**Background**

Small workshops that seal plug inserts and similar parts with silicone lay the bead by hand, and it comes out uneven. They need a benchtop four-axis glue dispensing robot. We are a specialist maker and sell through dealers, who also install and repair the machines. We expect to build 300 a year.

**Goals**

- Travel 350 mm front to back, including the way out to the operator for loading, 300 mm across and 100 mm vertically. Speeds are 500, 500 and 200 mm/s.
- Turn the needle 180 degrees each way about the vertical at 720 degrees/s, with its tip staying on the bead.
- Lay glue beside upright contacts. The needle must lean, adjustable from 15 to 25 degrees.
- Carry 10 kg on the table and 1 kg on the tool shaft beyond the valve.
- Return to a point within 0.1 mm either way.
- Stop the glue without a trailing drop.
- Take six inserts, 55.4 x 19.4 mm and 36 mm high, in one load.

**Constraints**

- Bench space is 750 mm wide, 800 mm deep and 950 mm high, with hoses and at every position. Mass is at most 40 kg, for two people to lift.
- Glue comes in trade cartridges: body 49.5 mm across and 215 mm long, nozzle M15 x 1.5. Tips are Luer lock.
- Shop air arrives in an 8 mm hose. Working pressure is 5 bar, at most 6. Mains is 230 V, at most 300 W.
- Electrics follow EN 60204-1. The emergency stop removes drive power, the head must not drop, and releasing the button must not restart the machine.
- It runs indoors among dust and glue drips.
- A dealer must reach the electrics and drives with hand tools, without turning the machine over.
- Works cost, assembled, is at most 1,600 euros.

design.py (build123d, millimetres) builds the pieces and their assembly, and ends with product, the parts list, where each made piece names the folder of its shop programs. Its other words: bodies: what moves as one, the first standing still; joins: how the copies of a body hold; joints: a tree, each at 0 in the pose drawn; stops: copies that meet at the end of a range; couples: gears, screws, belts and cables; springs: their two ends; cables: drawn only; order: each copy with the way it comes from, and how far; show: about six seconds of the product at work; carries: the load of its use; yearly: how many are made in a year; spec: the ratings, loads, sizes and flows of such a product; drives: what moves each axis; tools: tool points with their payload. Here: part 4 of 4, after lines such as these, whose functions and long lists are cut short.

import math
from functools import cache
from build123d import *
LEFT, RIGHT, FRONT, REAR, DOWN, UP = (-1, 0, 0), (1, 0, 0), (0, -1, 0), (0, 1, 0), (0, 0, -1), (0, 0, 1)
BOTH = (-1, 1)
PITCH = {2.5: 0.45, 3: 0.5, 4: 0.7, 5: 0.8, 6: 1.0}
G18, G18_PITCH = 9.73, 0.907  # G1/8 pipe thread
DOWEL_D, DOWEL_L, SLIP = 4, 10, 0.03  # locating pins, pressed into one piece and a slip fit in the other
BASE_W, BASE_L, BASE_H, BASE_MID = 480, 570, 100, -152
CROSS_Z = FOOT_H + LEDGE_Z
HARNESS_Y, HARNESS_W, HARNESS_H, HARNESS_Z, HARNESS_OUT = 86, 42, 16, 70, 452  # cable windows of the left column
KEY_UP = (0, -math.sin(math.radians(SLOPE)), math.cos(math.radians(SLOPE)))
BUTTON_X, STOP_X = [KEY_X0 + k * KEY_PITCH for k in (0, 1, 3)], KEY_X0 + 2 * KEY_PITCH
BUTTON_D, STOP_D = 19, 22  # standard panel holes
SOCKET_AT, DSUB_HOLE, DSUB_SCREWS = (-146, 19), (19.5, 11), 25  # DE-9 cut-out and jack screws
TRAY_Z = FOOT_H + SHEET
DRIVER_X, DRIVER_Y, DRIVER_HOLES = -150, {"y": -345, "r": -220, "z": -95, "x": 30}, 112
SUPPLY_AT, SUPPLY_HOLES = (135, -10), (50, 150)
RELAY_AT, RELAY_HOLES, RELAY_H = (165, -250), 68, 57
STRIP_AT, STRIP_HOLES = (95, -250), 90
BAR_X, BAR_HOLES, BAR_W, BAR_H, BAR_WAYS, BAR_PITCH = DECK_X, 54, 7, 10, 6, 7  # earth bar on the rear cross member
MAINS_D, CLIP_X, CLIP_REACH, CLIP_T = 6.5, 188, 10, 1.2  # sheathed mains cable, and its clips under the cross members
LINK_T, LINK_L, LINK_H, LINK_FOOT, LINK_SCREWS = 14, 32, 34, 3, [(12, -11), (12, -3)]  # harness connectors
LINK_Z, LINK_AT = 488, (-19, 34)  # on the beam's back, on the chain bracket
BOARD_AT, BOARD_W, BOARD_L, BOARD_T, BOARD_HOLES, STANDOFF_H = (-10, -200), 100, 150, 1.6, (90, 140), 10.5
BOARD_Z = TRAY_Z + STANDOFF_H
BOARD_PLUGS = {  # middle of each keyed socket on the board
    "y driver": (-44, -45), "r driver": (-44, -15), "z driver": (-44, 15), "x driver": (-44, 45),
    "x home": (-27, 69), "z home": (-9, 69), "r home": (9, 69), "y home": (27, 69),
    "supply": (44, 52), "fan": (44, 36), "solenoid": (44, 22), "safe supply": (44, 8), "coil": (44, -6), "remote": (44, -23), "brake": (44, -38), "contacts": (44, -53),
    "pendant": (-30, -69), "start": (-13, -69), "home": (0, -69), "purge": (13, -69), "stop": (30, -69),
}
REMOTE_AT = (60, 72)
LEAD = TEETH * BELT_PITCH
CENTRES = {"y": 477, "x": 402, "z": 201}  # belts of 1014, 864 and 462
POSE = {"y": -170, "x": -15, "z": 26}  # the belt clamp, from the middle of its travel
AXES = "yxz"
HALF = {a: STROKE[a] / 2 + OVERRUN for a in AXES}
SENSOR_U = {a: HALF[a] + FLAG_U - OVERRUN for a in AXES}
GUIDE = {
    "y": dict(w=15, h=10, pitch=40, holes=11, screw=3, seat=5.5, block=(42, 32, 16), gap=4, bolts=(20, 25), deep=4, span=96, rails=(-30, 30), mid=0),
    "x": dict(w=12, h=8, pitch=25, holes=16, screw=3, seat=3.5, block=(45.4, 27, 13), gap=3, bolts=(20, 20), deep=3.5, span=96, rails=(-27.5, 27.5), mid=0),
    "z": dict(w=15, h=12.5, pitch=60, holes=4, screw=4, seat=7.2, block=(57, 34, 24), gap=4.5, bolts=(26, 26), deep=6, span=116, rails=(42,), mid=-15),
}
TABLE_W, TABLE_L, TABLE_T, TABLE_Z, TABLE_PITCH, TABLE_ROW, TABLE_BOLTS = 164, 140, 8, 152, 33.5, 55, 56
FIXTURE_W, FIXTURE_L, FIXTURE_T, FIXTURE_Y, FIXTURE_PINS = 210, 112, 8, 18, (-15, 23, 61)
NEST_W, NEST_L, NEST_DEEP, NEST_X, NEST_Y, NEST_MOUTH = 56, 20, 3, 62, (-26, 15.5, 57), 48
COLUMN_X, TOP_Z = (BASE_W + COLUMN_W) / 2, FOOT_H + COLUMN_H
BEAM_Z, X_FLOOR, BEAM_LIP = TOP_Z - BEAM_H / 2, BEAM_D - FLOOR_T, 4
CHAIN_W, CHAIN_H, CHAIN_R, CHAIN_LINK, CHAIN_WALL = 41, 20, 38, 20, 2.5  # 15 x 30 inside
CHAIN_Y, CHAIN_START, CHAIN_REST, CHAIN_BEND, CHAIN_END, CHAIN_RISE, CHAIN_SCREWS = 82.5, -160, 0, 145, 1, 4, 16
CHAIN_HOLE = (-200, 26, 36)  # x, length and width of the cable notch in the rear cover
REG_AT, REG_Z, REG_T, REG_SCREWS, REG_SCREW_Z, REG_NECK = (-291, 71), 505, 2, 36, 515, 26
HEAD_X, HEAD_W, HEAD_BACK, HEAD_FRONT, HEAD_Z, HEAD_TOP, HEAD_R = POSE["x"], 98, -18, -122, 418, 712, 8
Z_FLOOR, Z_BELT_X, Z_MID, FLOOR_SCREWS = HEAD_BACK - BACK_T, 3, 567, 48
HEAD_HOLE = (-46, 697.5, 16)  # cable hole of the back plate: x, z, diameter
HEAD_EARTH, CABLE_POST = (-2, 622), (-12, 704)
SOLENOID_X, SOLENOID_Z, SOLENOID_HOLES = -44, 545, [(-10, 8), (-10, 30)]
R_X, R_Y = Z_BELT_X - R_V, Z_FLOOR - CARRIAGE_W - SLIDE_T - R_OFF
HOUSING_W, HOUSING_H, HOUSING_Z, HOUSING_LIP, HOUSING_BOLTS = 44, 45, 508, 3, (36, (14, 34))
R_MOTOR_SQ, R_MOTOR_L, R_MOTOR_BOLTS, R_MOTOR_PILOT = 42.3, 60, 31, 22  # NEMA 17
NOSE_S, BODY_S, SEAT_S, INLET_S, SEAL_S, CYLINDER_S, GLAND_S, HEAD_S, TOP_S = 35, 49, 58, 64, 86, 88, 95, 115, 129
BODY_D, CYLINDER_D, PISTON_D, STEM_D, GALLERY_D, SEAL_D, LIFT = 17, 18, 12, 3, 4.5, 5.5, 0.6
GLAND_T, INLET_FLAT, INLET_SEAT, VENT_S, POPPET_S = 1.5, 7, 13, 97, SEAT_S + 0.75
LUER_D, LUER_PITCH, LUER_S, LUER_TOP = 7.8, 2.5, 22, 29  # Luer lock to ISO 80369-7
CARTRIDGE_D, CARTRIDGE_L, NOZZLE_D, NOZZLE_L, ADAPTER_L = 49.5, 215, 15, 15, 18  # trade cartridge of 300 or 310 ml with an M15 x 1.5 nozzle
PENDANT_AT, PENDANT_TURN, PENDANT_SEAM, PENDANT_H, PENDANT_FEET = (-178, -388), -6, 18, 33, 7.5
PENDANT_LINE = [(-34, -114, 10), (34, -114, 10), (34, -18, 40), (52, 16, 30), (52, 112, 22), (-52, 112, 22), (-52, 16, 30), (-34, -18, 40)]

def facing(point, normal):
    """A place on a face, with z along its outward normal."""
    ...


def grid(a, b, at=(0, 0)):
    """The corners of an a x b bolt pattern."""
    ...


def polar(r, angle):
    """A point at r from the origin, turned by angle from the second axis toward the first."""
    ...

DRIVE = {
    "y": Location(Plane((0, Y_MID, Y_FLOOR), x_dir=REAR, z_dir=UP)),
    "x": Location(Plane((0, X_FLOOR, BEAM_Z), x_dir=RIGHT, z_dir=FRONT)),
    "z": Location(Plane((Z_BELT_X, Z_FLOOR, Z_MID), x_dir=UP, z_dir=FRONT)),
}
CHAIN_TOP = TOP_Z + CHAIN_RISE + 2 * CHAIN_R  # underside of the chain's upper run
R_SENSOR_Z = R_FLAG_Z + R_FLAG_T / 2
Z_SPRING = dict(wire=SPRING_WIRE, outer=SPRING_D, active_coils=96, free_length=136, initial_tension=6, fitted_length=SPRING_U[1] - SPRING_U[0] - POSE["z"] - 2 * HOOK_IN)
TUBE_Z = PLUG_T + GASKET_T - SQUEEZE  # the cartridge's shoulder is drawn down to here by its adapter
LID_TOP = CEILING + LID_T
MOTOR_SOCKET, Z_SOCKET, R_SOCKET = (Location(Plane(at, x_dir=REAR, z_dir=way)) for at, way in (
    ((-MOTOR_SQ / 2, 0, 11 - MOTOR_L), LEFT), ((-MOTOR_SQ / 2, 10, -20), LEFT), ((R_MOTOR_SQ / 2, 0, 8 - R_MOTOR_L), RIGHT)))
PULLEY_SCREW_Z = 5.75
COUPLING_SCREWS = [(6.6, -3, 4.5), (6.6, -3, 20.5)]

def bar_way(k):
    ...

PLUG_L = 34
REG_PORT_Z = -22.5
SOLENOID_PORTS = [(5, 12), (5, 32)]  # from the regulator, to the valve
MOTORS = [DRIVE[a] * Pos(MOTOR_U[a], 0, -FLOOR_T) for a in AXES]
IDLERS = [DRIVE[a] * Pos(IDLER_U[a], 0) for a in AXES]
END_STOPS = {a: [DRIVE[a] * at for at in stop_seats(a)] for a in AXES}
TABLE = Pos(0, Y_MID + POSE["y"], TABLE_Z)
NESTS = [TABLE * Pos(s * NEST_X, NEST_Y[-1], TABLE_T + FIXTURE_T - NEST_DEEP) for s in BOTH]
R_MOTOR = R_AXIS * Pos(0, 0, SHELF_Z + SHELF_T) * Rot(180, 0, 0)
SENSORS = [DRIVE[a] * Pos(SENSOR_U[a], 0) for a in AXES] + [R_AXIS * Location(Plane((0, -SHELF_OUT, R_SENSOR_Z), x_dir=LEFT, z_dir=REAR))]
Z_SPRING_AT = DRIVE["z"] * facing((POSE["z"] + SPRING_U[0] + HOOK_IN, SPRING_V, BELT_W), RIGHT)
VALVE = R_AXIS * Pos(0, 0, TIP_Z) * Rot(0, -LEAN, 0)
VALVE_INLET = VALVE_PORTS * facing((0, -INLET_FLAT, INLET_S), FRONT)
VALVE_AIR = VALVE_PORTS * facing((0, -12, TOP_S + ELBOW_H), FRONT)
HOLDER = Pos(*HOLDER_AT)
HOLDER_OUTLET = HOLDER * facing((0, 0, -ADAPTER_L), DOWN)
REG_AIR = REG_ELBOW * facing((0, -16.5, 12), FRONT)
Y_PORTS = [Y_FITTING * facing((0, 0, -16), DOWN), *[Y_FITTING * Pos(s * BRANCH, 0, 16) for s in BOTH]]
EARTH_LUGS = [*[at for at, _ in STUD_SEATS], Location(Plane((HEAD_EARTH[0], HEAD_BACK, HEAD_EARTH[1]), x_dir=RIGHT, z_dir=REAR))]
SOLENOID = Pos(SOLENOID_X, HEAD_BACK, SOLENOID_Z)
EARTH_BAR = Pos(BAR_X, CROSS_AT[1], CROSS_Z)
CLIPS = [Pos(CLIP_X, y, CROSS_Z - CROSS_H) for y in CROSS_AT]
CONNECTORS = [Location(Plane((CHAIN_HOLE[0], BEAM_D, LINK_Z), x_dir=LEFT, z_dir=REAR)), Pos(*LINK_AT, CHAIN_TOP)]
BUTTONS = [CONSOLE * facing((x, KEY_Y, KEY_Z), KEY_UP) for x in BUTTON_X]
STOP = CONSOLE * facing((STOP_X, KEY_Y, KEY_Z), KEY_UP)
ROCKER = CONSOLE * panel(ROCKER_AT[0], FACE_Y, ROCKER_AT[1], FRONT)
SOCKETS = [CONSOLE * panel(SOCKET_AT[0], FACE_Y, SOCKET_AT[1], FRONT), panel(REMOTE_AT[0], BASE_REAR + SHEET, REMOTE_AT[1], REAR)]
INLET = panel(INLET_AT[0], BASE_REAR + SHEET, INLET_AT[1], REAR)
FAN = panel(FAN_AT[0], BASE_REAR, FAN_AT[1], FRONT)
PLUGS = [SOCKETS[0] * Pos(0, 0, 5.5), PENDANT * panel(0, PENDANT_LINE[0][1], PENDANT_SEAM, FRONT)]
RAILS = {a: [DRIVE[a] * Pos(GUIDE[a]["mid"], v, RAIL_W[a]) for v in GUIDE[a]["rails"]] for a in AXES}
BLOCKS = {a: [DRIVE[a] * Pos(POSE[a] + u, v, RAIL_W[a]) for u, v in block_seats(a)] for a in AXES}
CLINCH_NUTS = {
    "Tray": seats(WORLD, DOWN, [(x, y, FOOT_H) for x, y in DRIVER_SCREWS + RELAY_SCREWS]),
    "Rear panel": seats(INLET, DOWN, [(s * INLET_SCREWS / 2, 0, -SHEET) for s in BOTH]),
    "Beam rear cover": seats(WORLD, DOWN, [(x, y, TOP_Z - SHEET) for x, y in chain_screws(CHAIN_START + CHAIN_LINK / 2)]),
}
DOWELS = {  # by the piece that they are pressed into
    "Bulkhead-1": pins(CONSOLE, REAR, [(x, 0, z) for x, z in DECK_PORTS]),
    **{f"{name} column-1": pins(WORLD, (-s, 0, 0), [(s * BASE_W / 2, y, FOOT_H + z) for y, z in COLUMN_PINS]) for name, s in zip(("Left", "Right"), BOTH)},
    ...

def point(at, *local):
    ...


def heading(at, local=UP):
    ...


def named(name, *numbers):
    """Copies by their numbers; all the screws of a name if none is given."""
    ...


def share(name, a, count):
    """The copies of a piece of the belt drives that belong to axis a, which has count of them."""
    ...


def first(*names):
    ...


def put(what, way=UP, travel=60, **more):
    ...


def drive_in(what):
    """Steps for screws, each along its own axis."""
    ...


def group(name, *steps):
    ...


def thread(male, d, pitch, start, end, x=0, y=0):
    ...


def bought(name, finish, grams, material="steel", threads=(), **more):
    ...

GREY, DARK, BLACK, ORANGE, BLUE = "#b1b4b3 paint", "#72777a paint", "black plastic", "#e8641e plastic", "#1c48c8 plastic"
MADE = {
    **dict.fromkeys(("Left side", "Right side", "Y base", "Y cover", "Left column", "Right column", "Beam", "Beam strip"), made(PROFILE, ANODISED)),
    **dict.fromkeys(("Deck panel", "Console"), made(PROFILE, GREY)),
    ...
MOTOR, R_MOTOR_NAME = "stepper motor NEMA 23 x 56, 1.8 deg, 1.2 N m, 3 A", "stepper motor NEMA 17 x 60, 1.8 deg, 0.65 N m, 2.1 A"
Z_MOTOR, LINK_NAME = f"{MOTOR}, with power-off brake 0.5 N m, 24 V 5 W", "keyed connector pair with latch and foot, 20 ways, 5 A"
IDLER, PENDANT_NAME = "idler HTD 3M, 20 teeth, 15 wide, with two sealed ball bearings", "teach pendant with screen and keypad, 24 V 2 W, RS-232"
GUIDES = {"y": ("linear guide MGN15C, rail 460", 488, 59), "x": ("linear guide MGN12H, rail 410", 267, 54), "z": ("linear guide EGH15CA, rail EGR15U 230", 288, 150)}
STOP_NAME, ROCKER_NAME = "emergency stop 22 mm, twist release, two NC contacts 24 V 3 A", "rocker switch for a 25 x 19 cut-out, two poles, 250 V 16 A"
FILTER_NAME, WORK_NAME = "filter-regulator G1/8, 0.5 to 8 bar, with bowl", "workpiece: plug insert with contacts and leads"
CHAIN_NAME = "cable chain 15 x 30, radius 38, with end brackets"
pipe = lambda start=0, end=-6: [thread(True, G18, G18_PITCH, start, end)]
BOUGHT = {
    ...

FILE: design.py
    "Window grommet": bought("oval rubber grommet for a 42 x 16 slot in a 4 wall", "black rubber", 1.5, "rubber"),
    "Cable clip": bought("P-clip for a 6.5 cable", BLACK, 0.5, "PA6"),
    "Harness socket": bought(LINK_NAME, BLACK, 12, "PA6"), "Harness plug": bought(LINK_NAME, BLACK, 10, "PA6"),
    "Earth bar": bought("earth bar, 6 screw terminals for 2.5 mm2", "brass", 32, "brass"),
    "Grommet": bought("rubber grommet 13 for a 16 hole in an 8 wall", "black rubber", 1, "rubber"),
    "Edge trim": bought("clip-on edge trim for 1.5 sheet, 105 long", "black rubber", 1, "rubber"),
    "Cable post": bought("hexagon spacer M4 x 50 with stud", "zinc steel", 16, threads=[thread(True, 4, 0.7, 0, -5.5)]),  # the slide's cables are tied to it
    "Foot": bought("rubber foot 28 x 20 with steel washer", "black rubber", 14, "rubber"),
    "Buffer": bought("polyurethane buffer 10 x 8, 90 Shore A, with M4 stud", "black rubber", 2, "rubber", [thread(True, 4, 0.7, 0, -6)]),  # X and Y end on a pair of them
    "Spring post": bought("spring post M4 x 20", "zinc steel", 4, threads=[thread(True, 4, 0.7, 0, -5.5)]),
    "Motor stator": bought(MOTOR, "black paint", 680), "Motor rotor": bought(MOTOR, "steel", 17),
    "Z stator": bought(Z_MOTOR, "black paint", 930), "Z rotor": bought(Z_MOTOR, "steel", 17),
    "R stator": bought(R_MOTOR_NAME, "black paint", 490, threads=[thread(False, 3, 0.5, 0, -4.6, x, y) for x, y in grid(R_MOTOR_BOLTS, R_MOTOR_BOLTS)]),
    "R rotor": bought(R_MOTOR_NAME, "steel", 7),
    "Pulley": bought("timing pulley HTD 3M, 20 teeth, 15 wide, bore 8", "aluminium", 15, "aluminium",
                     [{"male": False, "d": 4, "pitch": 0.7, "from": [9 * x, 9 * y, PULLEY_SCREW_Z], "to": [3.5 * x, 3.5 * y, PULLEY_SCREW_Z]} for x, y, _ in (RIGHT, REAR)]),
    "Idler wheel": bought(IDLER, "aluminium", 12, "aluminium"), "Idler hub": bought(IDLER, "steel", 6),
    **{f"{a.upper()} belt": bought(f"timing belt HTD 3M, 15 wide, steel cords, {2 * CENTRES[a] + LEAD} long", "black rubber", round(CENTRES[a] / 11), "TPU") for a in AXES},
    **{f"{a.upper()} rail": bought(name, "steel", rail) for a, (name, rail, _) in GUIDES.items()},
    **{f"{a.upper()} block": bought(name, "steel", grams, threads=[thread(False, g["screw"], PITCH[g["screw"]], g["block"][2], g["block"][2] - g["deep"], u, v) for u, v in grid(*g["bolts"])])
       for a, (name, _, grams) in GUIDES.items() for g in [GUIDE[a]]},
    "Coupling": bought("beam coupling with clamp hubs 20 x 25, bores 5 and 8", "aluminium", 17, "aluminium",
                       [{"male": False, "d": 3, "pitch": 0.5, "from": [x, 0.5, z], "to": [x, 7.5, z]} for x, _, z in COUPLING_SCREWS]),
    "Home sensor": bought("slotted photo sensor, 5 mm slot, 24 V NPN 15 mA", BLACK, 4, "PBT-GF30"),
    "Chain fixed run": bought(CHAIN_NAME, BLACK, 60, "PA6"), "Chain moving run": bought(CHAIN_NAME, BLACK, 110, "PA6"),
    "Stepper driver": bought("stepper driver DM542, 20 to 50 V, 4.2 A peak", "black paint", 280, "aluminium"),
    "Power supply": bought("power supply 230 V to 24 V, 14.6 A, 350 W", "aluminium", 760, "aluminium", [thread(False, 4, 0.7, 0, 5.2, x, y) for x, y in grid(*SUPPLY_HOLES)]),
    "Stop relay": bought("mini contactor, coil 24 V 3 W, poles 24 V 20 A, with a holding contact and a mirror contact", BLACK, 220, "PBT-GF30"),
    "Terminal strip": bought("barrier terminal strip, 8 ways, 25 A", BLACK, 60, "PA6"),
    "Earth lug": bought("ring terminal M4 with locking teeth", "brass", 2, "copper"),
    "Fan": bought("fan 60 x 15, 24 V 2 W", BLACK, 40, "PBT-GF30"),
    "Mains inlet": bought("mains inlet IEC C14 with slow fuse 250 V 4 A", BLACK, 20, "PA6"),
    "Mains switch": bought(ROCKER_NAME, BLACK, 14, "PA6"), "Mains rocker": bought(ROCKER_NAME, "#d02018 plastic", 2, "PC"),
    "Button": bought("metal push button 19 mm, two NO contacts 24 V 2 A", "stainless steel", 18, threads=[thread(True, BUTTON_D, 1, 0, -12)]),
    "Button nut": bought("panel nut M19 x 1", "stainless steel", 3, threads=[thread(False, BUTTON_D, 1, 0, 3)]),
    "Stop switch": bought(STOP_NAME, "#f0b410 plastic", 25, "PA6", [thread(True, STOP_D, 1, 0, -12)]), "Stop mushroom": bought(STOP_NAME, "#c01824 plastic", 8, "PA6"),
    "Stop nut": bought("panel nut M22 x 1", BLACK, 2, "PA6", [thread(False, STOP_D, 1, 0, 3)]),
    "Socket": bought("D-sub socket DE-9, solder cups", "zinc steel", 7),
    "Jack screw": bought("D-sub jack screw M3", "zinc steel", 1, threads=[thread(True, 3, 0.5, 0, -5), thread(False, 3, 0.5, 4.5, 0.8)]),
    "Pendant plug": bought("moulded D-sub plug DE-9 with thumb screws", ORANGE, 22, "PVC", [thread(True, 3, 0.5, 0, -3, s * DSUB_SCREWS / 2) for s in BOTH]),
    "Pendant back": bought(PENDANT_NAME, ORANGE, 170, "ABS"), "Pendant front": bought(PENDANT_NAME, BLACK, 215, "ABS"),
    "Pendant screen": bought(PENDANT_NAME, "#303636 plastic", 5, "PC"), "Pendant keys": bought(PENDANT_NAME, "#c4d2d8 plastic", 10, "silicone"),
    "Pendant port": bought(PENDANT_NAME, "zinc steel", 8, threads=[{"male": False, "d": 3, "pitch": 0.5, "from": [x, PENDANT_LINE[0][1], PENDANT_SEAM], "to": [x, PENDANT_LINE[0][1] + 4, PENDANT_SEAM]}
                                                                  for x in (-DSUB_SCREWS / 2, DSUB_SCREWS / 2)]),
    "Regulator": bought(FILTER_NAME, "black paint", 170, "aluminium", [thread(True, REG_NECK, 1.5, 0, 11), thread(False, 31, 1.5, -43, -37), thread(True, 9, 1, -37, -48), *[
        {"male": False, "d": G18, "pitch": G18_PITCH, "from": [17.5 * x, 17.5 * y, REG_PORT_Z], "to": [9.5 * x, 9.5 * y, REG_PORT_Z]} for x, y, _ in (LEFT, FRONT, REAR)]]),
    "Regulator bowl": bought(FILTER_NAME, "clear", 16, "PC", [thread(True, 31, 1.5, -43, -37)]),
    "Filter element": bought(FILTER_NAME, "brass", 12, "brass", [thread(False, 9, 1, 21, 10)]),
    "Regulator nut": bought("panel nut M26 x 1.5", "#c01824 plastic", 4, "PA6", [thread(False, REG_NECK, 1.5, 0, 8.5)]),
    "Gauge": bought("pressure gauge 40 mm, 10 bar, G1/8", "black paint", 45, threads=pipe()), "Gauge dial": bought("pressure gauge 40 mm, 10 bar, G1/8", "white plastic", 3, "ABS"),
    "Solenoid valve": bought("3/2 solenoid valve, 24 V 2.5 W, 4 mm push-in ports", BLACK, 90, "aluminium"),
    **{piece: entry for name, what, finish, material, threads in (
        ("Valve elbow", "push-in elbow M5 x 4 mm with sealing ring", BLACK, "PBT-GF30", [thread(True, 5, 0.8, 0, -4)]),
        ("Regulator elbow", "push-in elbow G1/8 x 4 mm", BLACK, "PBT-GF30", pipe()),
        ("Cap fitting", "push-in fitting G1/8 x 4 mm", "brass", "brass", pipe()),
        ("Hose fitting", "push-in fitting G1/8 x 8 mm", "brass", "brass", pipe()),
        ("Y fitting", "push-in Y fitting 4 mm", BLACK, "PBT-GF30", []),
    ) for piece, entry in ((name, bought(what, finish, 8, material, threads)), (f"{name} collar", bought(what, BLUE, 0.3, "acetal (POM)")))},
    "Glue inlet": bought("compression fitting M6 x 8 mm with sealing ring", "stainless steel", 8, "stainless steel 303", [thread(True, 6, 1, 0, -4)]),
    "Luer adapter": bought("Luer lock adapter M6 with sealing ring", "stainless steel", 5, "stainless steel 303", [thread(True, 6, 1, NOSE_S, NOSE_S + 5), thread(False, LUER_D, LUER_PITCH, LUER_S, LUER_TOP)]),
    "Tip": bought("tapered dispensing tip 18 G, Luer lock", "#14783c plastic", 0.3, "PP", [thread(True, LUER_D, LUER_PITCH, LUER_S, LUER_TOP)]),
    "Cartridge": bought("silicone cartridge 300 ml", "white plastic", 330, "HDPE", [thread(True, NOZZLE_D, 1.5, TUBE_Z - NOZZLE_L, TUBE_Z - 2)]), "Cartridge plunger": bought("silicone cartridge 300 ml", "white plastic", 7, "HDPE"),
    "Cartridge adapter": bought("cartridge adapter M15 x 1.5 to G1/8 with sealing ring", "stainless steel", 22, "stainless steel 303",
                                [thread(False, NOZZLE_D, 1.5, 0, TUBE_Z - NOZZLE_L - 0.5), thread(False, G18, G18_PITCH, -ADAPTER_L, 6.5 - ADAPTER_L)]),
    "Workpiece": bought(WORK_NAME, "white plastic", 6, "PC", prop=True), "Workpiece contacts": bought(WORK_NAME, "#9a8f78 paint", 10, "brass", prop=True),
}


def carriage_parts(a):
    """What every carriage carries."""
    return [*named(f"{a.upper()} block", *range(1, len(BLOCKS[a]) + 1)), *named(f"{a.upper()} block screw"), *[c for name in ("Belt clamp", "Flag") for c in share(name, a, 1)],
            *[c for name in ("Clamp screw", "Flag screw") for c in share(name, a, 2)]]


def motor(a):
    """Stator and rotor."""
    return first("Z stator", "Z rotor") if a == "z" else share("Motor stator", a, 1) + share("Motor rotor", a, 1)


def stop_share(name, a, each=1):
    """The copies of a piece that belong to the end stops of axis a, which have that many each."""
    before = sum(len(END_STOPS[b]) for b in AXES[:AXES.index(a)])
    return named(name, *range(before * each + 1, (before + len(END_STOPS[a])) * each + 1))


def end_stops(a):
    return named("Z stop", 1, 2) if a == "z" else stop_share("Stop block", a)


PINNED = [(host, at) for host, places in DOWELS.items() for at in places]


def dowels(*hosts):
    return [f"Dowel-{k}" for k, (host, _) in enumerate(PINNED, 1) if host in hosts]


def pinned(host):
    """Steps for a piece and the dowels that are pressed into it."""
    ways = {}
    for k, (name, at) in enumerate(PINNED, 1):
        if name == host:
            ways.setdefault(tuple(heading(at)), []).append(f"Dowel-{k}")
    return [put(host), *[put(some, way, 2 * DOWEL_L) for way, some in ways.items()]]


def all_of(*names):
    return [copy for name in names for copy in named(name)]


BODIES = {
    "frame": first("Left side"),
    "table": [*carriage_parts("y"), *first("Y carriage", "Table", "Fixture", "Fixture dowel", "Fixture rear dowel"), *named("Workpiece", 1, 2), *named("Workpiece contacts", 1, 2),
              *all_of("Table screw", "Fixture screw")],
    "head": [*carriage_parts("x"), *first("X plate", "Back plate", "Head cover", "Head back", "Head lid", "Head floor", "Chain bracket", "Chain moving run", "Solenoid valve", "Z rail", "Z belt", "Z spring", "Holder clamp",
                                          "Holder tube", "Holder plug", "Holder cap", "Holder gasket", "Plug gasket", "Cartridge", "Cartridge plunger", "Cartridge adapter", "Cap fitting",
                                          "Cap fitting collar", "Hose fitting", "Hose fitting collar", "Z stator", "Grommet", "Cable post", "Earth screw"),
             *named("X lug", 1, 2), "Spring post-2", "Earth lug-4", "Harness socket-2", "Harness plug-2", *named("Connector screw", 3, 4), *named("Chain screw", 3, 4),
             *end_stops("z"), *stop_share("Buffer", "z"), *stop_share("Stop screw", "z", 2), *dowels("X plate-1", "X lug-1", "X lug-2", "Back plate-1"),
             *[c for name, n in (("Motor screw", 4), ("Idler hub", 1), ("Idler pin", 1), ("Idler fork", 1), ("Fork screw", 1), ("Anchor", 1), ("Anchor screw", 2), ("Tension bolt", 1),
                                 ("Home sensor", 1), ("Sensor screw", 2)) for c in share(name, "z", n)],
             *all_of("Lug screw", "Back plate screw", "Bracket screw", "Solenoid screw", "Cover screw", "Floor screw", "Holder screw", "Ring screw", "Z rail screw")],
    "slide": [*carriage_parts("z"), *first("Z slide", "Spring post", "R housing", "Wave washer", "Bearing retainer", "Motor shelf", "Sensor tab", "R stator"), *named("Bearing outer ring", 1, 2), "Home sensor-4",
              *dowels("Z slide-1"), *all_of("R sensor screw", "Shelf screw", "R motor screw", "Housing screw", "Retainer screw", "Tab screw")],
    "tool": [*first("R shaft", "R rotor", "Coupling", "Bearing spacer", "Support ring", "R flag", "Shaft clamp", "Arc", "Hanger", "Valve clamp", "Valve body", "Valve nose", "Valve cylinder", "Gland",
                    "Valve spring", "Stem seal", "Nose seal", "Luer adapter", "Tip", "Glue inlet", "Valve elbow", "Valve elbow collar"),
             *named("Bearing inner ring", 1, 2), *named("Locknut", 1, 2),
             *all_of("Coupling screw", "Shaft clamp screw", "Cone screw", "Arc screw", "Hanger screw", "Valve clamp screw", "Valve pinch screw")],
    "needle": first("Stem", "Poppet", "Piston", "Piston seal"),
    **{f"{a} rotor": [motor(a)[1], *share("Pulley", a, 1), *share("Pulley screw", a, 2)] for a in AXES},
    **{f"{a} idler": share("Idler wheel", a, 1) for a in AXES},
}
LINKS = {"y": ("frame", "table"), "x": ("frame", "head"), "z": ("head", "slide")}
RANGE = {a: [-HALF[a] - POSE[a], HALF[a] - POSE[a]] for a in AXES}


def belt_drive_steps(a, plate, *extra):
    """Each rail is pushed against its datum and its blocks run on singly. The belt is laid in its clamp, and the carriage goes on last, from the open side."""
    A = a.upper()
    up, ahead = (heading(DRIVE[a], local) for local in (UP, RIGHT))
    down, back = ([-v for v in way] for way in (up, ahead))
    one = lambda name: share(name, a, 1)
    run_on = {"path": [[215 * v for v in back], [0, -150, 0]]} if a == "z" else {}
    return [
        group(f"{a} idler", put(one("Idler fork")), put(one("Idler wheel") + one("Idler hub"), ahead), put(one("Idler pin"), up)),
        put(one("Anchor"), up), *drive_in(share("Anchor screw", a, 2)), put(f"@{a} idler", up, 80), *drive_in(one("Tension bolt")),
        put(named(f"{A} rail", *range(1, len(RAILS[a]) + 1)), up, 80), *drive_in(f"{A} rail screw"), put(named(f"{A} block", *range(1, len(BLOCKS[a]) + 1)), back, 320, **run_on),
        *[step for stop, buffer, way in zip(end_stops(a), stop_share("Buffer", a), (ahead, back) * len(RAILS[a])) for step in (group(f"buffered {stop}", put(stop), put(buffer, way, 20)), put(f"@buffered {stop}", up))],
        *drive_in(stop_share("Stop screw", a, 2)),
        group(f"{a} motor", put(motor(a)), put(one("Pulley"), up, 40), *drive_in(share("Pulley screw", a, 2))),
        put(f"@{a} motor", down, 110), *drive_in(share("Motor screw", a, 4)),
        put(one("Home sensor"), up), *drive_in(share("Sensor screw", a, 2)),
        put(one("Belt clamp"), up), {"put": [f"{A} belt-1"], "in_place": "wound"},  # threaded round both wheels, with its ends in the clamp
        group(f"{a} carriage", *pinned(plate), *extra, put(one("Flag"), down), *drive_in(share("Flag screw", a, 2))),
        put(f"@{a} carriage", up, 80), *drive_in(f"{A} block screw"), *drive_in(share("Clamp screw", a, 2)), *drive_in(one("Fork screw")),
    ]


CLINCHED = [sheet for sheet, places in CLINCH_NUTS.items() for _ in places]


def clinch_nuts(sheet):
    return [f"Clinch nut-{k}" for k, name in enumerate(CLINCHED, 1) if name == sheet]


AXIAL, BELOW = heading(VALVE), heading(VALVE, DOWN)
KEY_DOWN = [-v for v in KEY_UP]
R_UNIT = [
    put(first("R stator", "R rotor")), *drive_in("R motor screw"), put("Coupling-1", DOWN),
    # The bearings are pressed on by their inner rings; the housing then slips over the outer rings, wet with retaining compound, which cures under the preload
    group("spindle", put("R shaft-1"), put(first("Bearing outer ring", "Bearing inner ring"), UP, 90), put("Bearing spacer-1", UP, 90), put(["Bearing outer ring-2", "Bearing inner ring-2"]),
          put("R housing-1", DOWN, 200), put("Wave washer-1"), put("Bearing retainer-1"), *drive_in("Retainer screw"), put("Support ring-1"), put("Locknut-1"), put("R flag-1"), put("Locknut-2")),
    put("@spindle", DOWN, 120), *drive_in("Housing screw"), *drive_in("Coupling screw"),
    group("r sensor", put("Sensor tab-1"), put("Home sensor-4", REAR), *drive_in("R sensor screw")), put("@r sensor", FRONT), *drive_in("Tab screw"),
]
ORDER = [
    put(named("Cross member", 1, 2)), put("Left side-1", LEFT), put("Right side-1", RIGHT), *drive_in("Cross screw"),
    put(named("Cable clip", 1, 2), DOWN, 20), *drive_in("Clip screw"), put("Earth bar-1"), *drive_in("Earth bar screw"), put("Y base-1"), *drive_in("Y base screw"),
    *belt_drive_steps("y", "Y carriage-1"), put(named("Y end block", 1, 2)), *drive_in("End block screw"),
    put("Y cover-1"), put("Y end plate-1", FRONT), put("Y end plate-2", REAR), *drive_in("End plate screw"),
    group("tray", put("Tray-1"), put([*named("Standoff", 1, 2, 3, 4), *clinch_nuts("Tray"), "Earth stud-1"], DOWN), put("Earth lug-1"), put("Earth nut-1"),
          put("Power supply-1"), *drive_in("Supply screw"), put([*named("Stepper driver", 1, 2, 3, 4), *first("Stop relay", "Terminal strip")]), *drive_in("Driver screw"), put("Motion board-1"), *drive_in("Board screw")),
    put("@tray", DOWN, 90), *drive_in("Tray screw"), put(named("Foot", 1, 2, 3, 4), DOWN), *drive_in("Foot screw"),
    group("bulkhead", *pinned("Bulkhead-1")), put("@bulkhead", FRONT), *drive_in("Bulkhead screw"),
    group("console", put("Console-1"), put("Earth stud-3", DOWN), *[put(f"Earth {name}-3", path=[[0, 0, 15], [0, 60, 0]]) for name in ("lug", "nut")],
          put(named("Button", 1, 2, 3), KEY_UP), put(named("Button nut", 1, 2, 3), KEY_DOWN, 45), put(first("Stop switch", "Stop mushroom"), KEY_UP),
          put("Stop nut-1", KEY_DOWN, 45), put(first("Mains switch", "Mains rocker"), FRONT), put("Socket-1", FRONT), put(named("Jack screw", 1, 2), FRONT)),
    put("@console", FRONT, 100), put("Left end cap-1", LEFT), put("Right end cap-1", RIGHT), *drive_in("Cap screw"),
    *[put(named("T-nut", *[k + j for j in (1, 2, 7, 8)]), REAR, 140) for k in (0, 2, 4)],
    group("left column", *pinned("Left column-1"), put(named("Window grommet", 1, 2), RIGHT, 20)), put("@left column", LEFT), *drive_in(named("Column bolt")[:6]),
    group("beam", *pinned("Beam-1"), *belt_drive_steps("x", "X plate-1"), *[step for lug in named("X lug", 1, 2) for step in (group(f"pinned {lug}", *pinned(lug)), put(f"@pinned {lug}", FRONT))],
          *drive_in("Lug screw"), put(first("Harness socket", "Harness plug"), REAR), *drive_in(named("Connector screw", 1, 2))),
    put("@beam", RIGHT, 60), *drive_in(named("Beam screw")[:4]),
    group("right column", *pinned("Right column-1")), put("@right column", RIGHT), *drive_in(named("Column bolt")[6:]), *drive_in(named("Beam screw")[4:]),
    put("Beam strip-1", FRONT), *drive_in("Strip screw"),
    put(named("Column cap", 1, 2)), *drive_in("Column cap screw"),
    group("back plate", *pinned("Back plate-1")), put("@back plate", FRONT), *drive_in("Back plate screw"), put(["Spring post-2", "Grommet-1"], FRONT),
    *belt_drive_steps("z", "Z slide-1", put("Motor shelf-1", FRONT), *drive_in("Shelf screw"), put("Spring post-1", REAR)), *R_UNIT, put("Z spring-1", RIGHT), put("Cable post-1", FRONT),
    put("Solenoid valve-1", REAR), *drive_in("Solenoid screw"),
    group("chain bracket", put("Chain bracket-1"), put(["Harness socket-2", "Harness plug-2"]), *drive_in(named("Connector screw", 3, 4))), put("@chain bracket", REAR, 140), *drive_in("Bracket screw"),
    group("chain tray", put("Beam rear cover-1"), put(clinch_nuts("Beam rear cover"), path=[[0, 0, -10], [0, -60, 0]]), put("Edge trim-1", FRONT)),
    put("@chain tray", REAR, 90), *drive_in("Rear cover screw"), put(first("Chain fixed run", "Chain moving run"), REAR, 70), *drive_in("Chain screw"),
    put("Earth lug-4", REAR, 20), *drive_in("Earth screw"),
    group("rear", put("Rear panel-1"), put(clinch_nuts("Rear panel"), FRONT), put("Earth stud-2", REAR), put("Earth lug-2", FRONT), put("Earth nut-2", FRONT),
          put("Fan-1", FRONT), *drive_in("Fan screw"), put("Mains inlet-1", REAR), *drive_in("Inlet screw"), put("Socket-2", REAR), put(named("Jack screw", 3, 4), REAR),
          put(named("Jack nut", 1, 2), FRONT)),
    put(named("Deck panel", 1, 2), REAR, BASE_L + 10), put("@rear", REAR), *drive_in("Panel screw"), *drive_in("Deck screw"),  # the decks go in once all is wired and tried
    put("Head floor-1", DOWN, 80), *drive_in("Floor screw"),
    group("hood", put("Head cover-1"), put("Head back-1", REAR), put("Head lid-1")), put("@hood", UP, 320), *drive_in("Cover screw"),
    group("holder cap", put("Holder cap-1"), put("Holder gasket-1", DOWN), put(first("Cap fitting", "Cap fitting collar"))), group("holder plug", put("Holder plug-1"), put("Plug gasket-1")),
    group("holder", put("Holder tube-1"), put("Holder clamp-1", DOWN), *drive_in("Ring screw"), put("@holder plug", DOWN), put(first("Cartridge", "Cartridge plunger"), UP, 240),
          put("Cartridge adapter-1", DOWN), put(first("Hose fitting", "Hose fitting collar"), DOWN), put("@holder cap")),
    put("@holder", RIGHT, 100), *drive_in("Holder screw"),
    put("Regulator bracket-1", LEFT), *drive_in("Regulator screw"),
    group("regulator", put(first("Regulator", "Regulator bowl", "Filter element")), put(first("Gauge", "Gauge dial"), LEFT), put(first("Regulator elbow", "Regulator elbow collar"), FRONT),
          put(["Hose fitting-2", "Hose fitting collar-2"], REAR)),
    put("@regulator", DOWN), put("Regulator nut-1"), put(["Y fitting-1", *named("Y fitting collar", 1, 2, 3)]),
    group("valve", put("Valve body-1"), group("stem", put("Stem-1"), put("Poppet-1", BELOW)), put("@stem", BELOW, 70),
          put("Stem seal-1", AXIAL), put("Gland-1", AXIAL), put("Valve spring-1", AXIAL),
          group("piston", put("Piston-1"), put("Piston seal-1", AXIAL)), put("@piston", AXIAL), put("Valve cylinder-1", AXIAL),
          put("Nose seal-1", BELOW), put("Valve nose-1", BELOW), put("Luer adapter-1", BELOW), put("Tip-1", BELOW),
          put("Valve clamp-1", BELOW, 100), *drive_in("Valve pinch screw"), put("Glue inlet-1", heading(VALVE_INLET)),
          put("Hanger-1", REAR), *drive_in("Valve clamp screw"), put("Arc-1", REAR), *drive_in("Hanger screw"), put(first("Valve elbow", "Valve elbow collar"), AXIAL),
          put("Shaft clamp-1", FRONT), *drive_in("Arc screw")),
    put("@valve", DOWN, 50), *drive_in("Cone screw"), *drive_in("Shaft clamp screw"),
    group("table", put("Table-1"), put(first("Fixture dowel", "Fixture rear dowel"))), put("@table"), *drive_in("Table screw"), put("Fixture-1"), *drive_in("Fixture screw"),
    put(first("Workpiece", "Workpiece contacts")), put(["Workpiece-2", "Workpiece contacts-2"]),
    put(first("Pendant back", "Pendant front", "Pendant screen", "Pendant keys", "Pendant port")), put("Pendant plug-1", FRONT), put("Pendant plug-2", heading(PLUGS[1])),
]


def laid(body, radius, *corners):
    """Part of a cable's way: straight legs with round corners."""
    points = [Vector(c) for c in corners]
    ways = [(b - a).normalized() for a, b in zip(points, points[1:])]
    stops = [(body, points[0], ways[0])]
    for p, a, b in zip(points[1:], ways, ways[1:]):
        back = radius * math.tan(math.radians(a.get_angle(b) / 2))
        stops += [(body, p - a * back, a), (body, p + b * back, b)]
    return [*stops, (body, points[-1], ways[-1])]


def hanging(body, *points):
    """Part of a cable's way: a free curve."""
    return [(body, Vector(p), None) for p in points]


def port(body, at, depth, lead, out=True):
    """The straight end of a tube or cable, from depth inside a fitting to lead outside it."""
    stops = [(body, (at * Pos(0, 0, z)).position, Vector(heading(at, UP if out else DOWN))) for z in (-depth, lead)]
    return stops if out else stops[::-1]


def cable(d, finish, *parts):
    stops = [stop for part in parts for stop in part]
    stops = [b for a, b in zip([None, *stops], stops) if not a or (b[1] - a[1]).length > 0.5]
    through = []
    for k, (body, p, way) in enumerate(stops):
        way = way or ((stops[k + 1][1] - p).normalized() + (p - stops[k - 1][1]).normalized()).normalized()
        through.append([body, [round(v, 2) for v in p], [round(v, 3) for v in way]])
    return {"d": d, "finish": finish, "through": through}


def wire(d, finish, *corners):
    return cable(d, finish, laid("frame", 3.6 * d, *corners))


def over(z, end):
    """The way down into a terminal from height z."""
    return [(*end[:2], z), end]


def jumper(d, finish, start, end, z):
    return wire(d, finish, *over(z, start)[::-1], *over(z, end))

def board_plug(name):
    return BOARD_AT[0] + BOARD_PLUGS[name][0], BOARD_AT[1] + BOARD_PLUGS[name][1], BOARD_Z + BOARD_T + 0.5


def driver_pin(a, name):
    return DRIVER_X + 33, DRIVER_Y[a] + {"minus": -42, "plus": -37, "motor": -22, "signals": 30}[name], TRAY_Z + 24


def supply_pin(k):
    """Live, neutral, earth, three of 0 V and three of 24 V."""
    return SUPPLY_AT[0] + 9.5 * (k - 4), SUPPLY_AT[1] - 99, TRAY_Z + 20


def strip_pin(k, side):
    """Ways 0 to 3 are bridged for the switched 24 V, 4 to 7 for 0 V."""
    return STRIP_AT[0] + 5.5 * side, STRIP_AT[1] + 9.5 * (k - 3.5), TRAY_Z + 11


def earth_way(k, side):
    """The straight run into a way of the earth bar, from its front or rear."""
    return [point(EARTH_BAR, bar_way(k), side * y, BAR_H / 2) for y in (36, 0)]


def mains(starts, ends, *corners):
    """A sheathed cable along the corners, stripped to its two cores at each end."""
    core = lambda at, s, pin: [*pin, (at[0] + 1.3 * s, *at[1:])]
    return [wire(MAINS_D, SHEATH, *corners), *[wire(2.5, finish, *core(at, s, pins(s))) for at, pins in ((corners[0], starts), (corners[-1], ends)) for s, finish in CORES]]


def relay_pin(x, y):
    return RELAY_AT[0] + x, RELAY_AT[1] + y, TRAY_Z + RELAY_H


RISER, CHAIN_LOW, CHAIN_HIGH = -COLUMN_X - 5, TOP_Z + CHAIN_H / 2, CHAIN_TOP + CHAIN_H / 2
LANE = {"z motor": 70.5, "r motor": 75.5, "z home": 79.5, "r home": 82.5, "solenoid": 85.5, "brake": 88.5, "earth": 91.5, "air": 95, "x motor": 98, "x home": 103}


def climb(lane, *start):
    """From the base, through the left side and up the column to its window."""
    y = LANE[lane]
    return [*start, (-170, y, HARNESS_Z), (RISER, y, HARNESS_Z), (RISER, y, HARNESS_OUT)]


def rise(pin):
    return over(HARNESS_Z, pin)[::-1]


def round_chain(y, off=0):
    """Round the chain's bend to its moving end; off is the way out from its middle."""
    r, z = CHAIN_R + off, CHAIN_HIGH - CHAIN_R
    bend = [("head", Vector(CHAIN_BEND + u, y, z - w), Vector(w / r, 0, u / r)) for u, w in (polar(r, angle) for angle in range(0, 181, 45))]
    return [*bend, ("head", Vector(CHAIN_END, y, z + r), Vector(LEFT))]


def off_chain(lane, x, *corners):
    """From the chain's moving end forward, at x."""
    return laid("head", 18, (CHAIN_END, LANE[lane], CHAIN_HIGH), (x, LANE[lane], CHAIN_HIGH), *corners)


def to_head(d, pin, lane, *rest):
    """Three leads in a row: base to the connector on the beam, through the chain to that on the head, and from there to the load."""
    y, x = LANE[lane], CHAIN_HOLE[0]
    return [cable(d, SHEATH, laid("frame", 18, *climb(lane, *rise(pin)), (x, y, HARNESS_OUT), (x, y, LINK_Z - LINK_L / 2))),
            cable(d, SHEATH, laid("frame", 18, (x, y, LINK_Z + LINK_L / 2), (x, y, CHAIN_LOW), (CHAIN_REST, y, CHAIN_LOW)), round_chain(y),
                  off_chain(lane, LINK_AT[0], (LINK_AT[0], LINK_AT[1] + LINK_L / 2, CHAIN_HIGH))),
            cable(d, SHEATH, *rest)]


def head_pin(x, z):
    return point(CONNECTORS[1], x, -LINK_L / 2, z)


def into(socket, lead, x=0):
    """The straight run into a motor's socket."""
    return [point(socket, x, 0, z) for z in (lead, 1.5)]


def to_slide(pin, x, loop_y):
    """Up behind the head, through the back plate and down beside the R motor, where a loop hangs for the Z stroke."""
    z = HEAD_HOLE[1]
    return laid("head", 16, pin, (x, 2, pin[2]), (x, 2, z), (x, loop_y, z), (20, loop_y, z), (20, loop_y, 600))


def leads(at):
    """The two pairs of leads of a workpiece."""
    ways = ([(-10, -3, 6), (-11, -4, 22), (-15, -4, 34), (-22, -4, 35), (-25, -4, 26)], [(19, -3, 6), (12, -4, 14), (0, -5, 20), (-10, -5, 19), (-14, -4, 6)])
    return [cable(1.2, finish, *[port("table", at * facing((x + shift, y - shift, z), UP), 0, 1, out) if out is not None else hanging("table", point(at, x + shift, y - shift, z))
                                 for (x, y, z), out in zip(way, (True, None, None, None, False))]) for way in ways for shift, finish in ((0, "black rubber"), (1.5, RED))]


# Supply rails
#   Mains, 230 V 2 A: inlet with 4 A fuse, two-pole rocker, power supply; sheathed and clipped between them.
#   Earth: inlet to the earth bar, and from there a wire each to power supply, tray, rear panel, console and back plate. The bar sits on a bare cross member;
#     Y base and sides are bonded by screws in bare threads, the decks by serrated screws.
#   24 V, 14.6 A from the power supply: board 0.5 A (1.1 A fuse; makes its own 5 V and 3.3 V), and through it fan, sensors, pendant and the contactor's coil.
#   Switched 24 V, 8.5 A: through the stop contactor (20 A) to the terminal strip, the four drivers, and the outputs for solenoid and brake (0.5 A fuse).
# Air: the shop's line goes into the fitting at the regulator's rear.
# Loads and inputs
#   Y, X, Z motors (3 A) and R motor (2.1 A): one DM542 each (4.2 A peak), 4 x 0.75 mm2; step, direction and enable from the board, by a screened lead.
#   Z brake, 0.2 A: MOSFET output with a diode, 2 x 0.25 mm2; it opens only while the switched 24 V is on and the drivers are enabled.
#   Y, X, Z, R home sensors: 24 V and an isolated input each, 3 x 0.14 mm2. The motors run open loop. R homes toward the side that its sensor's state names.
#   Start, home and purge buttons: isolated inputs. Solenoid: MOSFET output with a diode. Fan: 24 V from the board.
#   Stop button: one contact in series with the contactor's coil, the other on an isolated input. The contactor holds itself, so it stays open when the mushroom
#     is let out, until the home button's second contact resets it; its mirror contact tells the controller if a pole has welded.
#   Pendant and remote socket: RS-232 and 24 V from the board.
#   All that goes to the head but its earth is unplugged at both ends of the chain. On the board, only sockets with like pins are alike.
SHEATH, RED, EARTH, CLEAR_TUBE = "black rubber", "#c01824 plastic", "#8cb020 plastic", "#e6e8e8 plastic"
CORES = ((1, "#6a3a1c plastic"), (-1, BLUE))
INLET_BACK, ROCKER_BACK = point(INLET, 0, 0, -26), point(ROCKER, 0, 0, -22)
CLIPPED = [point(at, CLIP_REACH, y, -MAINS_D / 2 - CLIP_T) for at, y in zip(CLIPS[::-1], (28, -28))]
AIR, WAY_Z, RELAY_Z = LANE["air"], CROSS_Z + BAR_H / 2, TRAY_Z + RELAY_H + 14
lug_end = lambda k, x=-18, y=0, z=2.5: point(EARTH_LUGS[k], x, y, z)
rocker_pins = lambda side: lambda s: [(ROCKER_BACK[0] + 6 * side + 2 * s, y, ROCKER_BACK[2]) for y in (ROCKER_BACK[1], -440)]
CABLES = [
    # The leads to the rear panel sag, so that it can be let down under the decks
    *mains(lambda s: [(INLET_BACK[0] + 7 * s, y, INLET_BACK[2]) for y in (INLET_BACK[1], 98)], rocker_pins(1), (152, 88, 66), (186, 70, 57), *CLIPPED, (162, -420, 49)),
    *mains(rocker_pins(-1), lambda s: over(58, supply_pin((1 - s) // 2))[::-1], (135, -420, 47), (125, -370, 58), (125, -175, 58), (110, -135, 58)),
    wire(3, EARTH, INLET_BACK, (INLET_BACK[0], 92, INLET_BACK[2]), (141, 66, 58), *earth_way(3, 1)),
    wire(3, EARTH, lug_end(1), lug_end(1, -31), lug_end(1, -31, 0, 30), (172, 72, 84), *earth_way(5, 1)),
    wire(3, EARTH, *over(WAY_Z, supply_pin(2))[::-1], *earth_way(1, -1)),
    wire(3, EARTH, lug_end(0), lug_end(0, -32), lug_end(0, -32, 0, WAY_Z - TRAY_Z), *earth_way(4, -1)),
    wire(3, EARTH, lug_end(2), lug_end(2, -32), lug_end(2, -32, 0, 26), lug_end(2, -32, 60, 26), (135, -300, 64), (135, -200, 64), (136, -130, WAY_Z), *earth_way(2, -1)),
    cable(3, EARTH, laid("frame", 12, *climb("earth", *earth_way(0, 1)[::-1], (122, 44, 64), (-100, 48, 64)), (CHAIN_HOLE[0] + 9, LANE["earth"], HARNESS_OUT),
                         (CHAIN_HOLE[0] + 9, LANE["earth"], CHAIN_LOW), (CHAIN_REST, LANE["earth"], CHAIN_LOW)), round_chain(LANE["earth"]),
          off_chain("earth", -20, (-20, 70, CHAIN_HIGH)), laid("head", 12, (-31, 48, 620), (-40, HEAD_BACK + 2.5, HEAD_EARTH[1] + 1), lug_end(3))),
    jumper(3.5, RED, supply_pin(8), relay_pin(15, 22), RELAY_Z), jumper(3.5, RED, relay_pin(15, -22), strip_pin(0, 1), RELAY_Z), jumper(3.5, SHEATH, supply_pin(3), strip_pin(7, 1), 68),
    jumper(2.5, RED, supply_pin(6), board_plug("supply"), 74), jumper(2.5, SHEATH, supply_pin(4), board_plug("supply"), 71),
    jumper(2, RED, strip_pin(3, 1), board_plug("safe supply"), 54), jumper(3.5, SHEATH, board_plug("coil"), relay_pin(-15, 22), RELAY_Z),
    jumper(3.5, SHEATH, board_plug("contacts"), relay_pin(-15, -22), RELAY_Z),
    *[jumper(2.5, finish, strip_pin(k + first_way, -1), driver_pin(a, pole), z) for k, a in enumerate(DRIVER_Y) for first_way, pole, finish, z in ((0, "plus", RED, 63), (4, "minus", SHEATH, 66))],
    *[jumper(4, "#808488 plastic", board_plug(f"{a} driver"), driver_pin(a, "signals"), 60) for a in DRIVER_Y],
    *[wire(3, SHEATH, point(at, 0, 0, -28), point(at, 0, 0, -44), (at.position.X, -415, point(at, 0, 0, -44)[2]), *over(58, board_plug(name)))
      for at, name in zip(BUTTONS, ("start", "home", "purge"))],
    wire(4, SHEATH, point(STOP, 0, 0, -36), point(STOP, 0, 0, -50), (STOP_X, -415, point(STOP, 0, 0, -50)[2]), *over(62, board_plug("stop"))),
    wire(4, SHEATH, point(SOCKETS[0], 0, 0, -10), point(SOCKETS[0], 0, 0, -56), (-90, -420, 48), *over(58, board_plug("pendant"))),
    wire(4, SHEATH, point(SOCKETS[1], 0, 0, -10), point(SOCKETS[1], 0, 0, -30), (REMOTE_AT[0], 70, 40), (REMOTE_AT[0], 25, REMOTE_AT[1]), *over(REMOTE_AT[1], board_plug("remote"))),
    wire(2.5, SHEATH, point(FAN, 27, 16, 15), point(FAN, 27, 16, 30), (-55, 70, 40), (-45, 30, 60), *over(60, board_plug("fan"))),
    wire(5, SHEATH, *over(74, driver_pin("y", "motor"))[::-1], (-80, -300, 74), (-80, 0, 53), *into(MOTORS[0] * MOTOR_SOCKET, 45)),
    wire(3, SHEATH, *over(72, board_plug("y home"))[::-1], *over(72, point(SENSORS[0]))),
    wire(5, SHEATH, *climb("x motor", *rise(driver_pin("x", "motor"))), (80, LANE["x motor"], HARNESS_OUT), *into(MOTORS[1] * MOTOR_SOCKET, 50)),
    wire(3, SHEATH, *climb("x home", *rise(board_plug("x home"))), (100, LANE["x home"], HARNESS_OUT), (SENSOR_U["x"], 80, BEAM_Z), point(SENSORS[1])),
    *to_head(5, driver_pin("z", "motor"), "z motor", laid("head", 15, head_pin(4, 14), *into(MOTORS[2] * Z_SOCKET, 37, -2))),
    *to_head(3, board_plug("brake"), "brake", laid("head", 10, head_pin(4, 22), *into(MOTORS[2] * Z_SOCKET, 29, 3))),
    *to_head(3, board_plug("z home"), "z home", laid("head", 9.5, head_pin(4, 6), (Z_BELT_X, -7.5, CHAIN_TOP + 6), (Z_BELT_X, -7.5, Z_MID + SENSOR_U["z"]), point(SENSORS[2]))),
    *to_head(3, board_plug("solenoid"), "solenoid", laid("head", 9.5, head_pin(-3, 10), (LINK_AT[0] - 3, -7, CHAIN_HIGH), (SOLENOID_X + 11, -7, CHAIN_HIGH))),
    *to_head(5, driver_pin("r", "motor"), "r motor", to_slide(head_pin(-3, 30), HEAD_HOLE[0] + 2, -64), hanging("head", (19, -68, 550), (15, -84, 538)),
             laid("slide", 18, (10, -98, 570), *into(R_MOTOR * R_SOCKET, 28))),
    *to_head(3, board_plug("r home"), "r home", to_slide(head_pin(-3, 25), HEAD_HOLE[0] - 3, -70), hanging("head", (24, -76, 510), (22, -96, 490)),
             laid("slide", 9.5, (18, -117, 515), (14, -117, R_SENSOR_Z), (R_X, -117, R_SENSOR_Z), point(SENSORS[3]))),
    *[cable(CHAIN_H, BLACK, laid("frame", 0, (CHAIN_REST, y, CHAIN_LOW), (CHAIN_REST + 5, y, CHAIN_LOW)), round_chain(y)[:1]) for y in (CHAIN_Y - CHAIN_H / 2, CHAIN_Y + CHAIN_H / 2)],
    # Air: regulator to Y fitting; from there in a free bow to the solenoid, and through the chain to the cartridge; solenoid to valve
    cable(4, CLEAR_TUBE, port("frame", REG_AIR, 8, 5), hanging("frame", (-269, 42, 525)), port("frame", Y_PORTS[0], 12, 5, False)),
    cable(4, CLEAR_TUBE, port("frame", Y_PORTS[1], 12, 5), hanging("frame", (-170, 106, 527), (-122, 109, 524), (-96, 108, 548)),
          hanging("head", (-71, 108, 593), (-23, 108, 614), (25, 110, 610), (48, 108, 580), (25, 92, 557), (-25, 50, 555)),
          port("head", SOLENOID * facing((SOLENOID_PORTS[0][0], 27, SOLENOID_PORTS[0][1]), REAR), 8, 6, False)),
    cable(4, CLEAR_TUBE, port("frame", Y_PORTS[2], 12, 5), laid("frame", 0, (CHAIN_START, AIR, CHAIN_LOW), (CHAIN_REST, AIR, CHAIN_LOW)), round_chain(AIR),
          hanging("head", (-29, 93, 626), (-48, 84, 656), (-65, 65, 725), (-60, 45, 774), (-30, 20, 816), (22, -5, 833), (69, -22, 814)), port("head", HOLDER * Pos(0, 0, LID_TOP + 11), 9, 10, False)),
    cable(4, CLEAR_TUBE, port("head", SOLENOID * facing((SOLENOID_PORTS[1][0], 27, SOLENOID_PORTS[1][1]), REAR), 8, 4),
          hanging("head", (-22, 34, 574), (45, 24, 560), (98, 10, 538), (115, -20, 516), (109, -32, 483), (104, -52, 425), (106, -92, 376), (122, -143, 326), (132, -190, 299),
                  (123, -223, 286), (86, -237, 285)), hanging("slide", (33, -215, 285), (-4, -174, 296)), hanging("tool", (-40, -140, 320), (-62, -119, 341)), port("tool", VALVE_AIR, 7, 4, False)),
    # Glue hose of soft polyethylene, 8 x 6: half a turn of R bends it with 0.2 N m
    cable(8, "white plastic", port("head", HOLDER_OUTLET * Pos(0, 0, 9), 7, 8),
          hanging("head", (91, -37, 465), (93, -59, 422), (98, -98, 379), (121, -150, 333), (137, -200, 298), (128, -232, 286), (90, -245, 283)),
          hanging("slide", (30, -222, 284), (-4, -170, 285)), port("tool", VALVE_INLET * Pos(0, 0, 15), 12, 4, False)),
    # Pendant cable, in two loose turns round the pendant
    cable(6, ORANGE, port("frame", PLUGS[1] * Pos(0, 0, PLUG_L), 0, 2),
          hanging("frame", (-178, -554, 135), (-150, -543, 128), (-116, -495, 122), (-97, -430, 123.5), (-111, -377, 123.5), (-160, -345, 123.5), (-206, -314, 123.5), (-232, -338, 123.5),
                  (-244, -395, 123.5), (-245, -447, 124), (-236, -476, 115), (-221, -499, 101), (-198, -514, 81), (-164, -516, 62), (-132, -517, 62), (-120, -512, 92), (-104, -478, 113),
                  (-88, -440, 125), (-73, -386, 123.5), (-98, -331, 123.5), (-160, -312, 123.5), (-208, -328, 123.5), (-220, -364, 123.5), (-216, -410, 123.5), (-212, -462, 121),
                  (-190, -503, 104), (-174, -521, 88), (-160, -535, 70), (-150, -536, 49)), port("frame", PLUGS[0] * Pos(0, 0, PLUG_L), 0, 1, False)),
    *[lead for at in NESTS for lead in leads(at)],
]

def glue_corner(nest_x, approach):
    """A bead down the left end and along the front of a workpiece in the rear row; at the corner R turns the needle about its tip."""
    x, y, z = (tip - work for tip, work in zip(point(VALVE), point(TABLE, nest_x, NEST_Y[-1], TABLE_T + FIXTURE_T - NEST_DEEP + 6)))
    along_x, along_y = NEST_W / 2 - 2.5, NEST_L / 2 - 2.5
    return [{"move": {"x": -x - along_x, "y": y - along_y}, "seconds": approach}, {"move": {"z": -z}, "seconds": 0.4}, {"move": {"valve": LIFT}, "seconds": 0.1},
            {"move": {"y": y + along_y}, "seconds": 0.3}, {"move": {"r": 90}, "seconds": 0.3}, {"move": {"x": along_x - x}, "seconds": 0.6},
            {"move": {"valve": 0, "z": -5}, "seconds": 0.4}, {"move": {"r": 0}, "seconds": 0.2}]


product = {
    "name": "Benchtop four-axis glue dispensing robot",
    "yearly": 300,
    "pieces": {**{name: {"folder": name.lower().replace(" ", "_"), **entry} for name, entry in MADE.items()}, **BOUGHT},
    "bodies": BODIES,
    "joins": [
        *[[f"Idler pin-{k}", f"{name}-{k}", "press"] for k in (1, 2, 3) for name in ("Idler fork", "Idler hub")],
        *[[pin, "Table-1", "press"] for pin in first("Fixture dowel", "Fixture rear dowel")],
        *[[pin, host, "press"] for host in DOWELS for pin in dowels(host)],
        *[[f"Workpiece-{k}", "Fixture-1", "rests"] for k in (1, 2)],
        *[[f"Standoff-{k}", "Tray-1", "press"] for k in (1, 2, 3, 4)],  # these, the studs and the nuts are self-clinching
        *[[f"Earth stud-{k}", f"{sheet}-1", "press"] for k, sheet in enumerate(("Tray", "Rear panel", "Console"), 1)],
        *[[f"Clinch nut-{k}", f"{sheet}-1", "press"] for k, sheet in enumerate(CLINCHED, 1)],
        ["Edge trim-1", "Beam rear cover-1", "clamp"],
        *[[f"Bearing inner ring-{k}", "R shaft-1", "press"] for k in (1, 2)],
        *[[f"Bearing outer ring-{k}", "R housing-1", "glue"] for k in (1, 2)],  # anaerobic retaining compound of medium strength, on the bare bore
        ["Coupling-1", "R shaft-1", "clamp"], ["Coupling-1", "R rotor-1", "clamp"], ["Shaft clamp-1", "R shaft-1", "clamp"],
        ["Valve clamp-1", "Valve body-1", "clamp"], ["Holder clamp-1", "Holder tube-1", "clamp"],
        ["Head back-1", "Head cover-1", "weld"], ["Head lid-1", "Head cover-1", "weld"], ["Head lid-1", "Head back-1", "weld"],  # TIG, dressed flush
        ["Mains switch-1", "Console-1", "snap"],
        ["Pendant back-1", "Deck panel-1", "rests"],
    ],
    "joints": [
        *[{"name": a, "type": "slide", "on": LINKS[a][0], "moves": LINKS[a][1], "at": point(BLOCKS[a][0]), "axis": heading(DRIVE[a], RIGHT), "range": RANGE[a]} for a in AXES],
        {"name": "r", "type": "hinge", "on": "slide", "moves": "tool", "at": [R_X, R_Y, HOUSING_Z], "axis": UP, "range": [-180, 180]},  # the controller's limit, for the hoses
        {"name": "valve", "type": "slide", "on": "tool", "moves": "needle", "at": point(VALVE, 0, 0, SEAL_S), "axis": BELOW, "range": [0, LIFT]},
        *[{"name": f"{a} {name}", "type": "hinge", "on": LINKS[a][0], "moves": f"{a} {name}", "at": point(at[k]), "axis": heading(DRIVE[a])}
          for k, a in enumerate(AXES) for name, at in (("rotor", MOTORS), ("idler", IDLERS))],
    ],
    "stops": [
        *[{"joint": a, "at": end, "between": [{"y": "Y carriage-1", "x": "X plate-1", "z": f"Z block-{k + 1}"}[a], buffer]}
          for a in AXES for k, end in enumerate(RANGE[a]) for buffer in stop_share("Buffer", a)[k::2]],
        {"joint": "valve", "at": 0, "between": first("Poppet", "Valve body")}, {"joint": "valve", "at": LIFT, "between": first("Piston", "Gland")},
    ],
    "couples": [
        *[{"follows": f"{a} rotor", "drive": a, "ratio": -360 / LEAD, "between": share("Pulley", a, 1) + share("Belt clamp", a, 1), "belt": f"{a.upper()} belt-1"} for a in AXES],
        *[{"follows": f"{a} idler", "drive": f"{a} rotor", "between": share("Idler wheel", a, 1) + share("Pulley", a, 1), "belt": f"{a.upper()} belt-1"} for a in AXES],
    ],
    "drives": [
        *[{"joint": a, "by": motor(a), "rated": 60, "peak": 125, "speed": 200 if a == "z" else 500, "brake": a == "z"} for a in AXES],  # running; holding
        {"joint": "r", "by": first("R stator", "R rotor"), "rated": 0.5, "peak": 0.65, "speed": 720},
        {"joint": "valve", "by": first("Valve cylinder", "Piston"), "rated": 56, "peak": 67, "speed": 60},  # at 5 and 6 bar; the return spring takes 30 of it
    ],
    "tools": [{"on": "Tip-1", "at": point(VALVE), "payload_kg": 1}, {"on": "Table-1", "at": point(TABLE, 0, 0, TABLE_T), "payload_kg": 10}],
    "springs": [
        {"copy": "Z spring-1", "from": ["slide", point(Z_SPRING_AT)], "to": ["head", point(Z_SPRING_AT, 0, 0, Z_SPRING["fitted_length"])]},
        {"copy": "Valve spring-1", "from": ["tool", point(VALVE, 0, 0, GLAND_S + GLAND_T)], "to": ["needle", point(VALVE, 0, 0, HEAD_S)]},
    ],
    "cables": CABLES,
    "order": ORDER,
    "carries": [{"on": ["Fixture-1"], "newtons": 100}],
    "show": [*glue_corner(-NEST_X, 1.2), *glue_corner(NEST_X, 0.5), {"move": {"x": 0, "y": 0, "z": 0}, "seconds": 1}],
    "spec": {
        "grams": 36000,
        "volts": 230,
        "watts": 300,
        "loads": [{"in": copy, "bar": 6} for copy in first("Holder tube", "Valve cylinder", "Valve body")],
        "flows": [{"of": "silicone glue", "bar": 5, "in": point(VALVE_INLET, 0, 0, 1), "out": point(VALVE, 0, 0, 0.5), "open": {"valve": LIFT}, "shut": {"valve": 0}, "bore": 0.8}],
    },
}
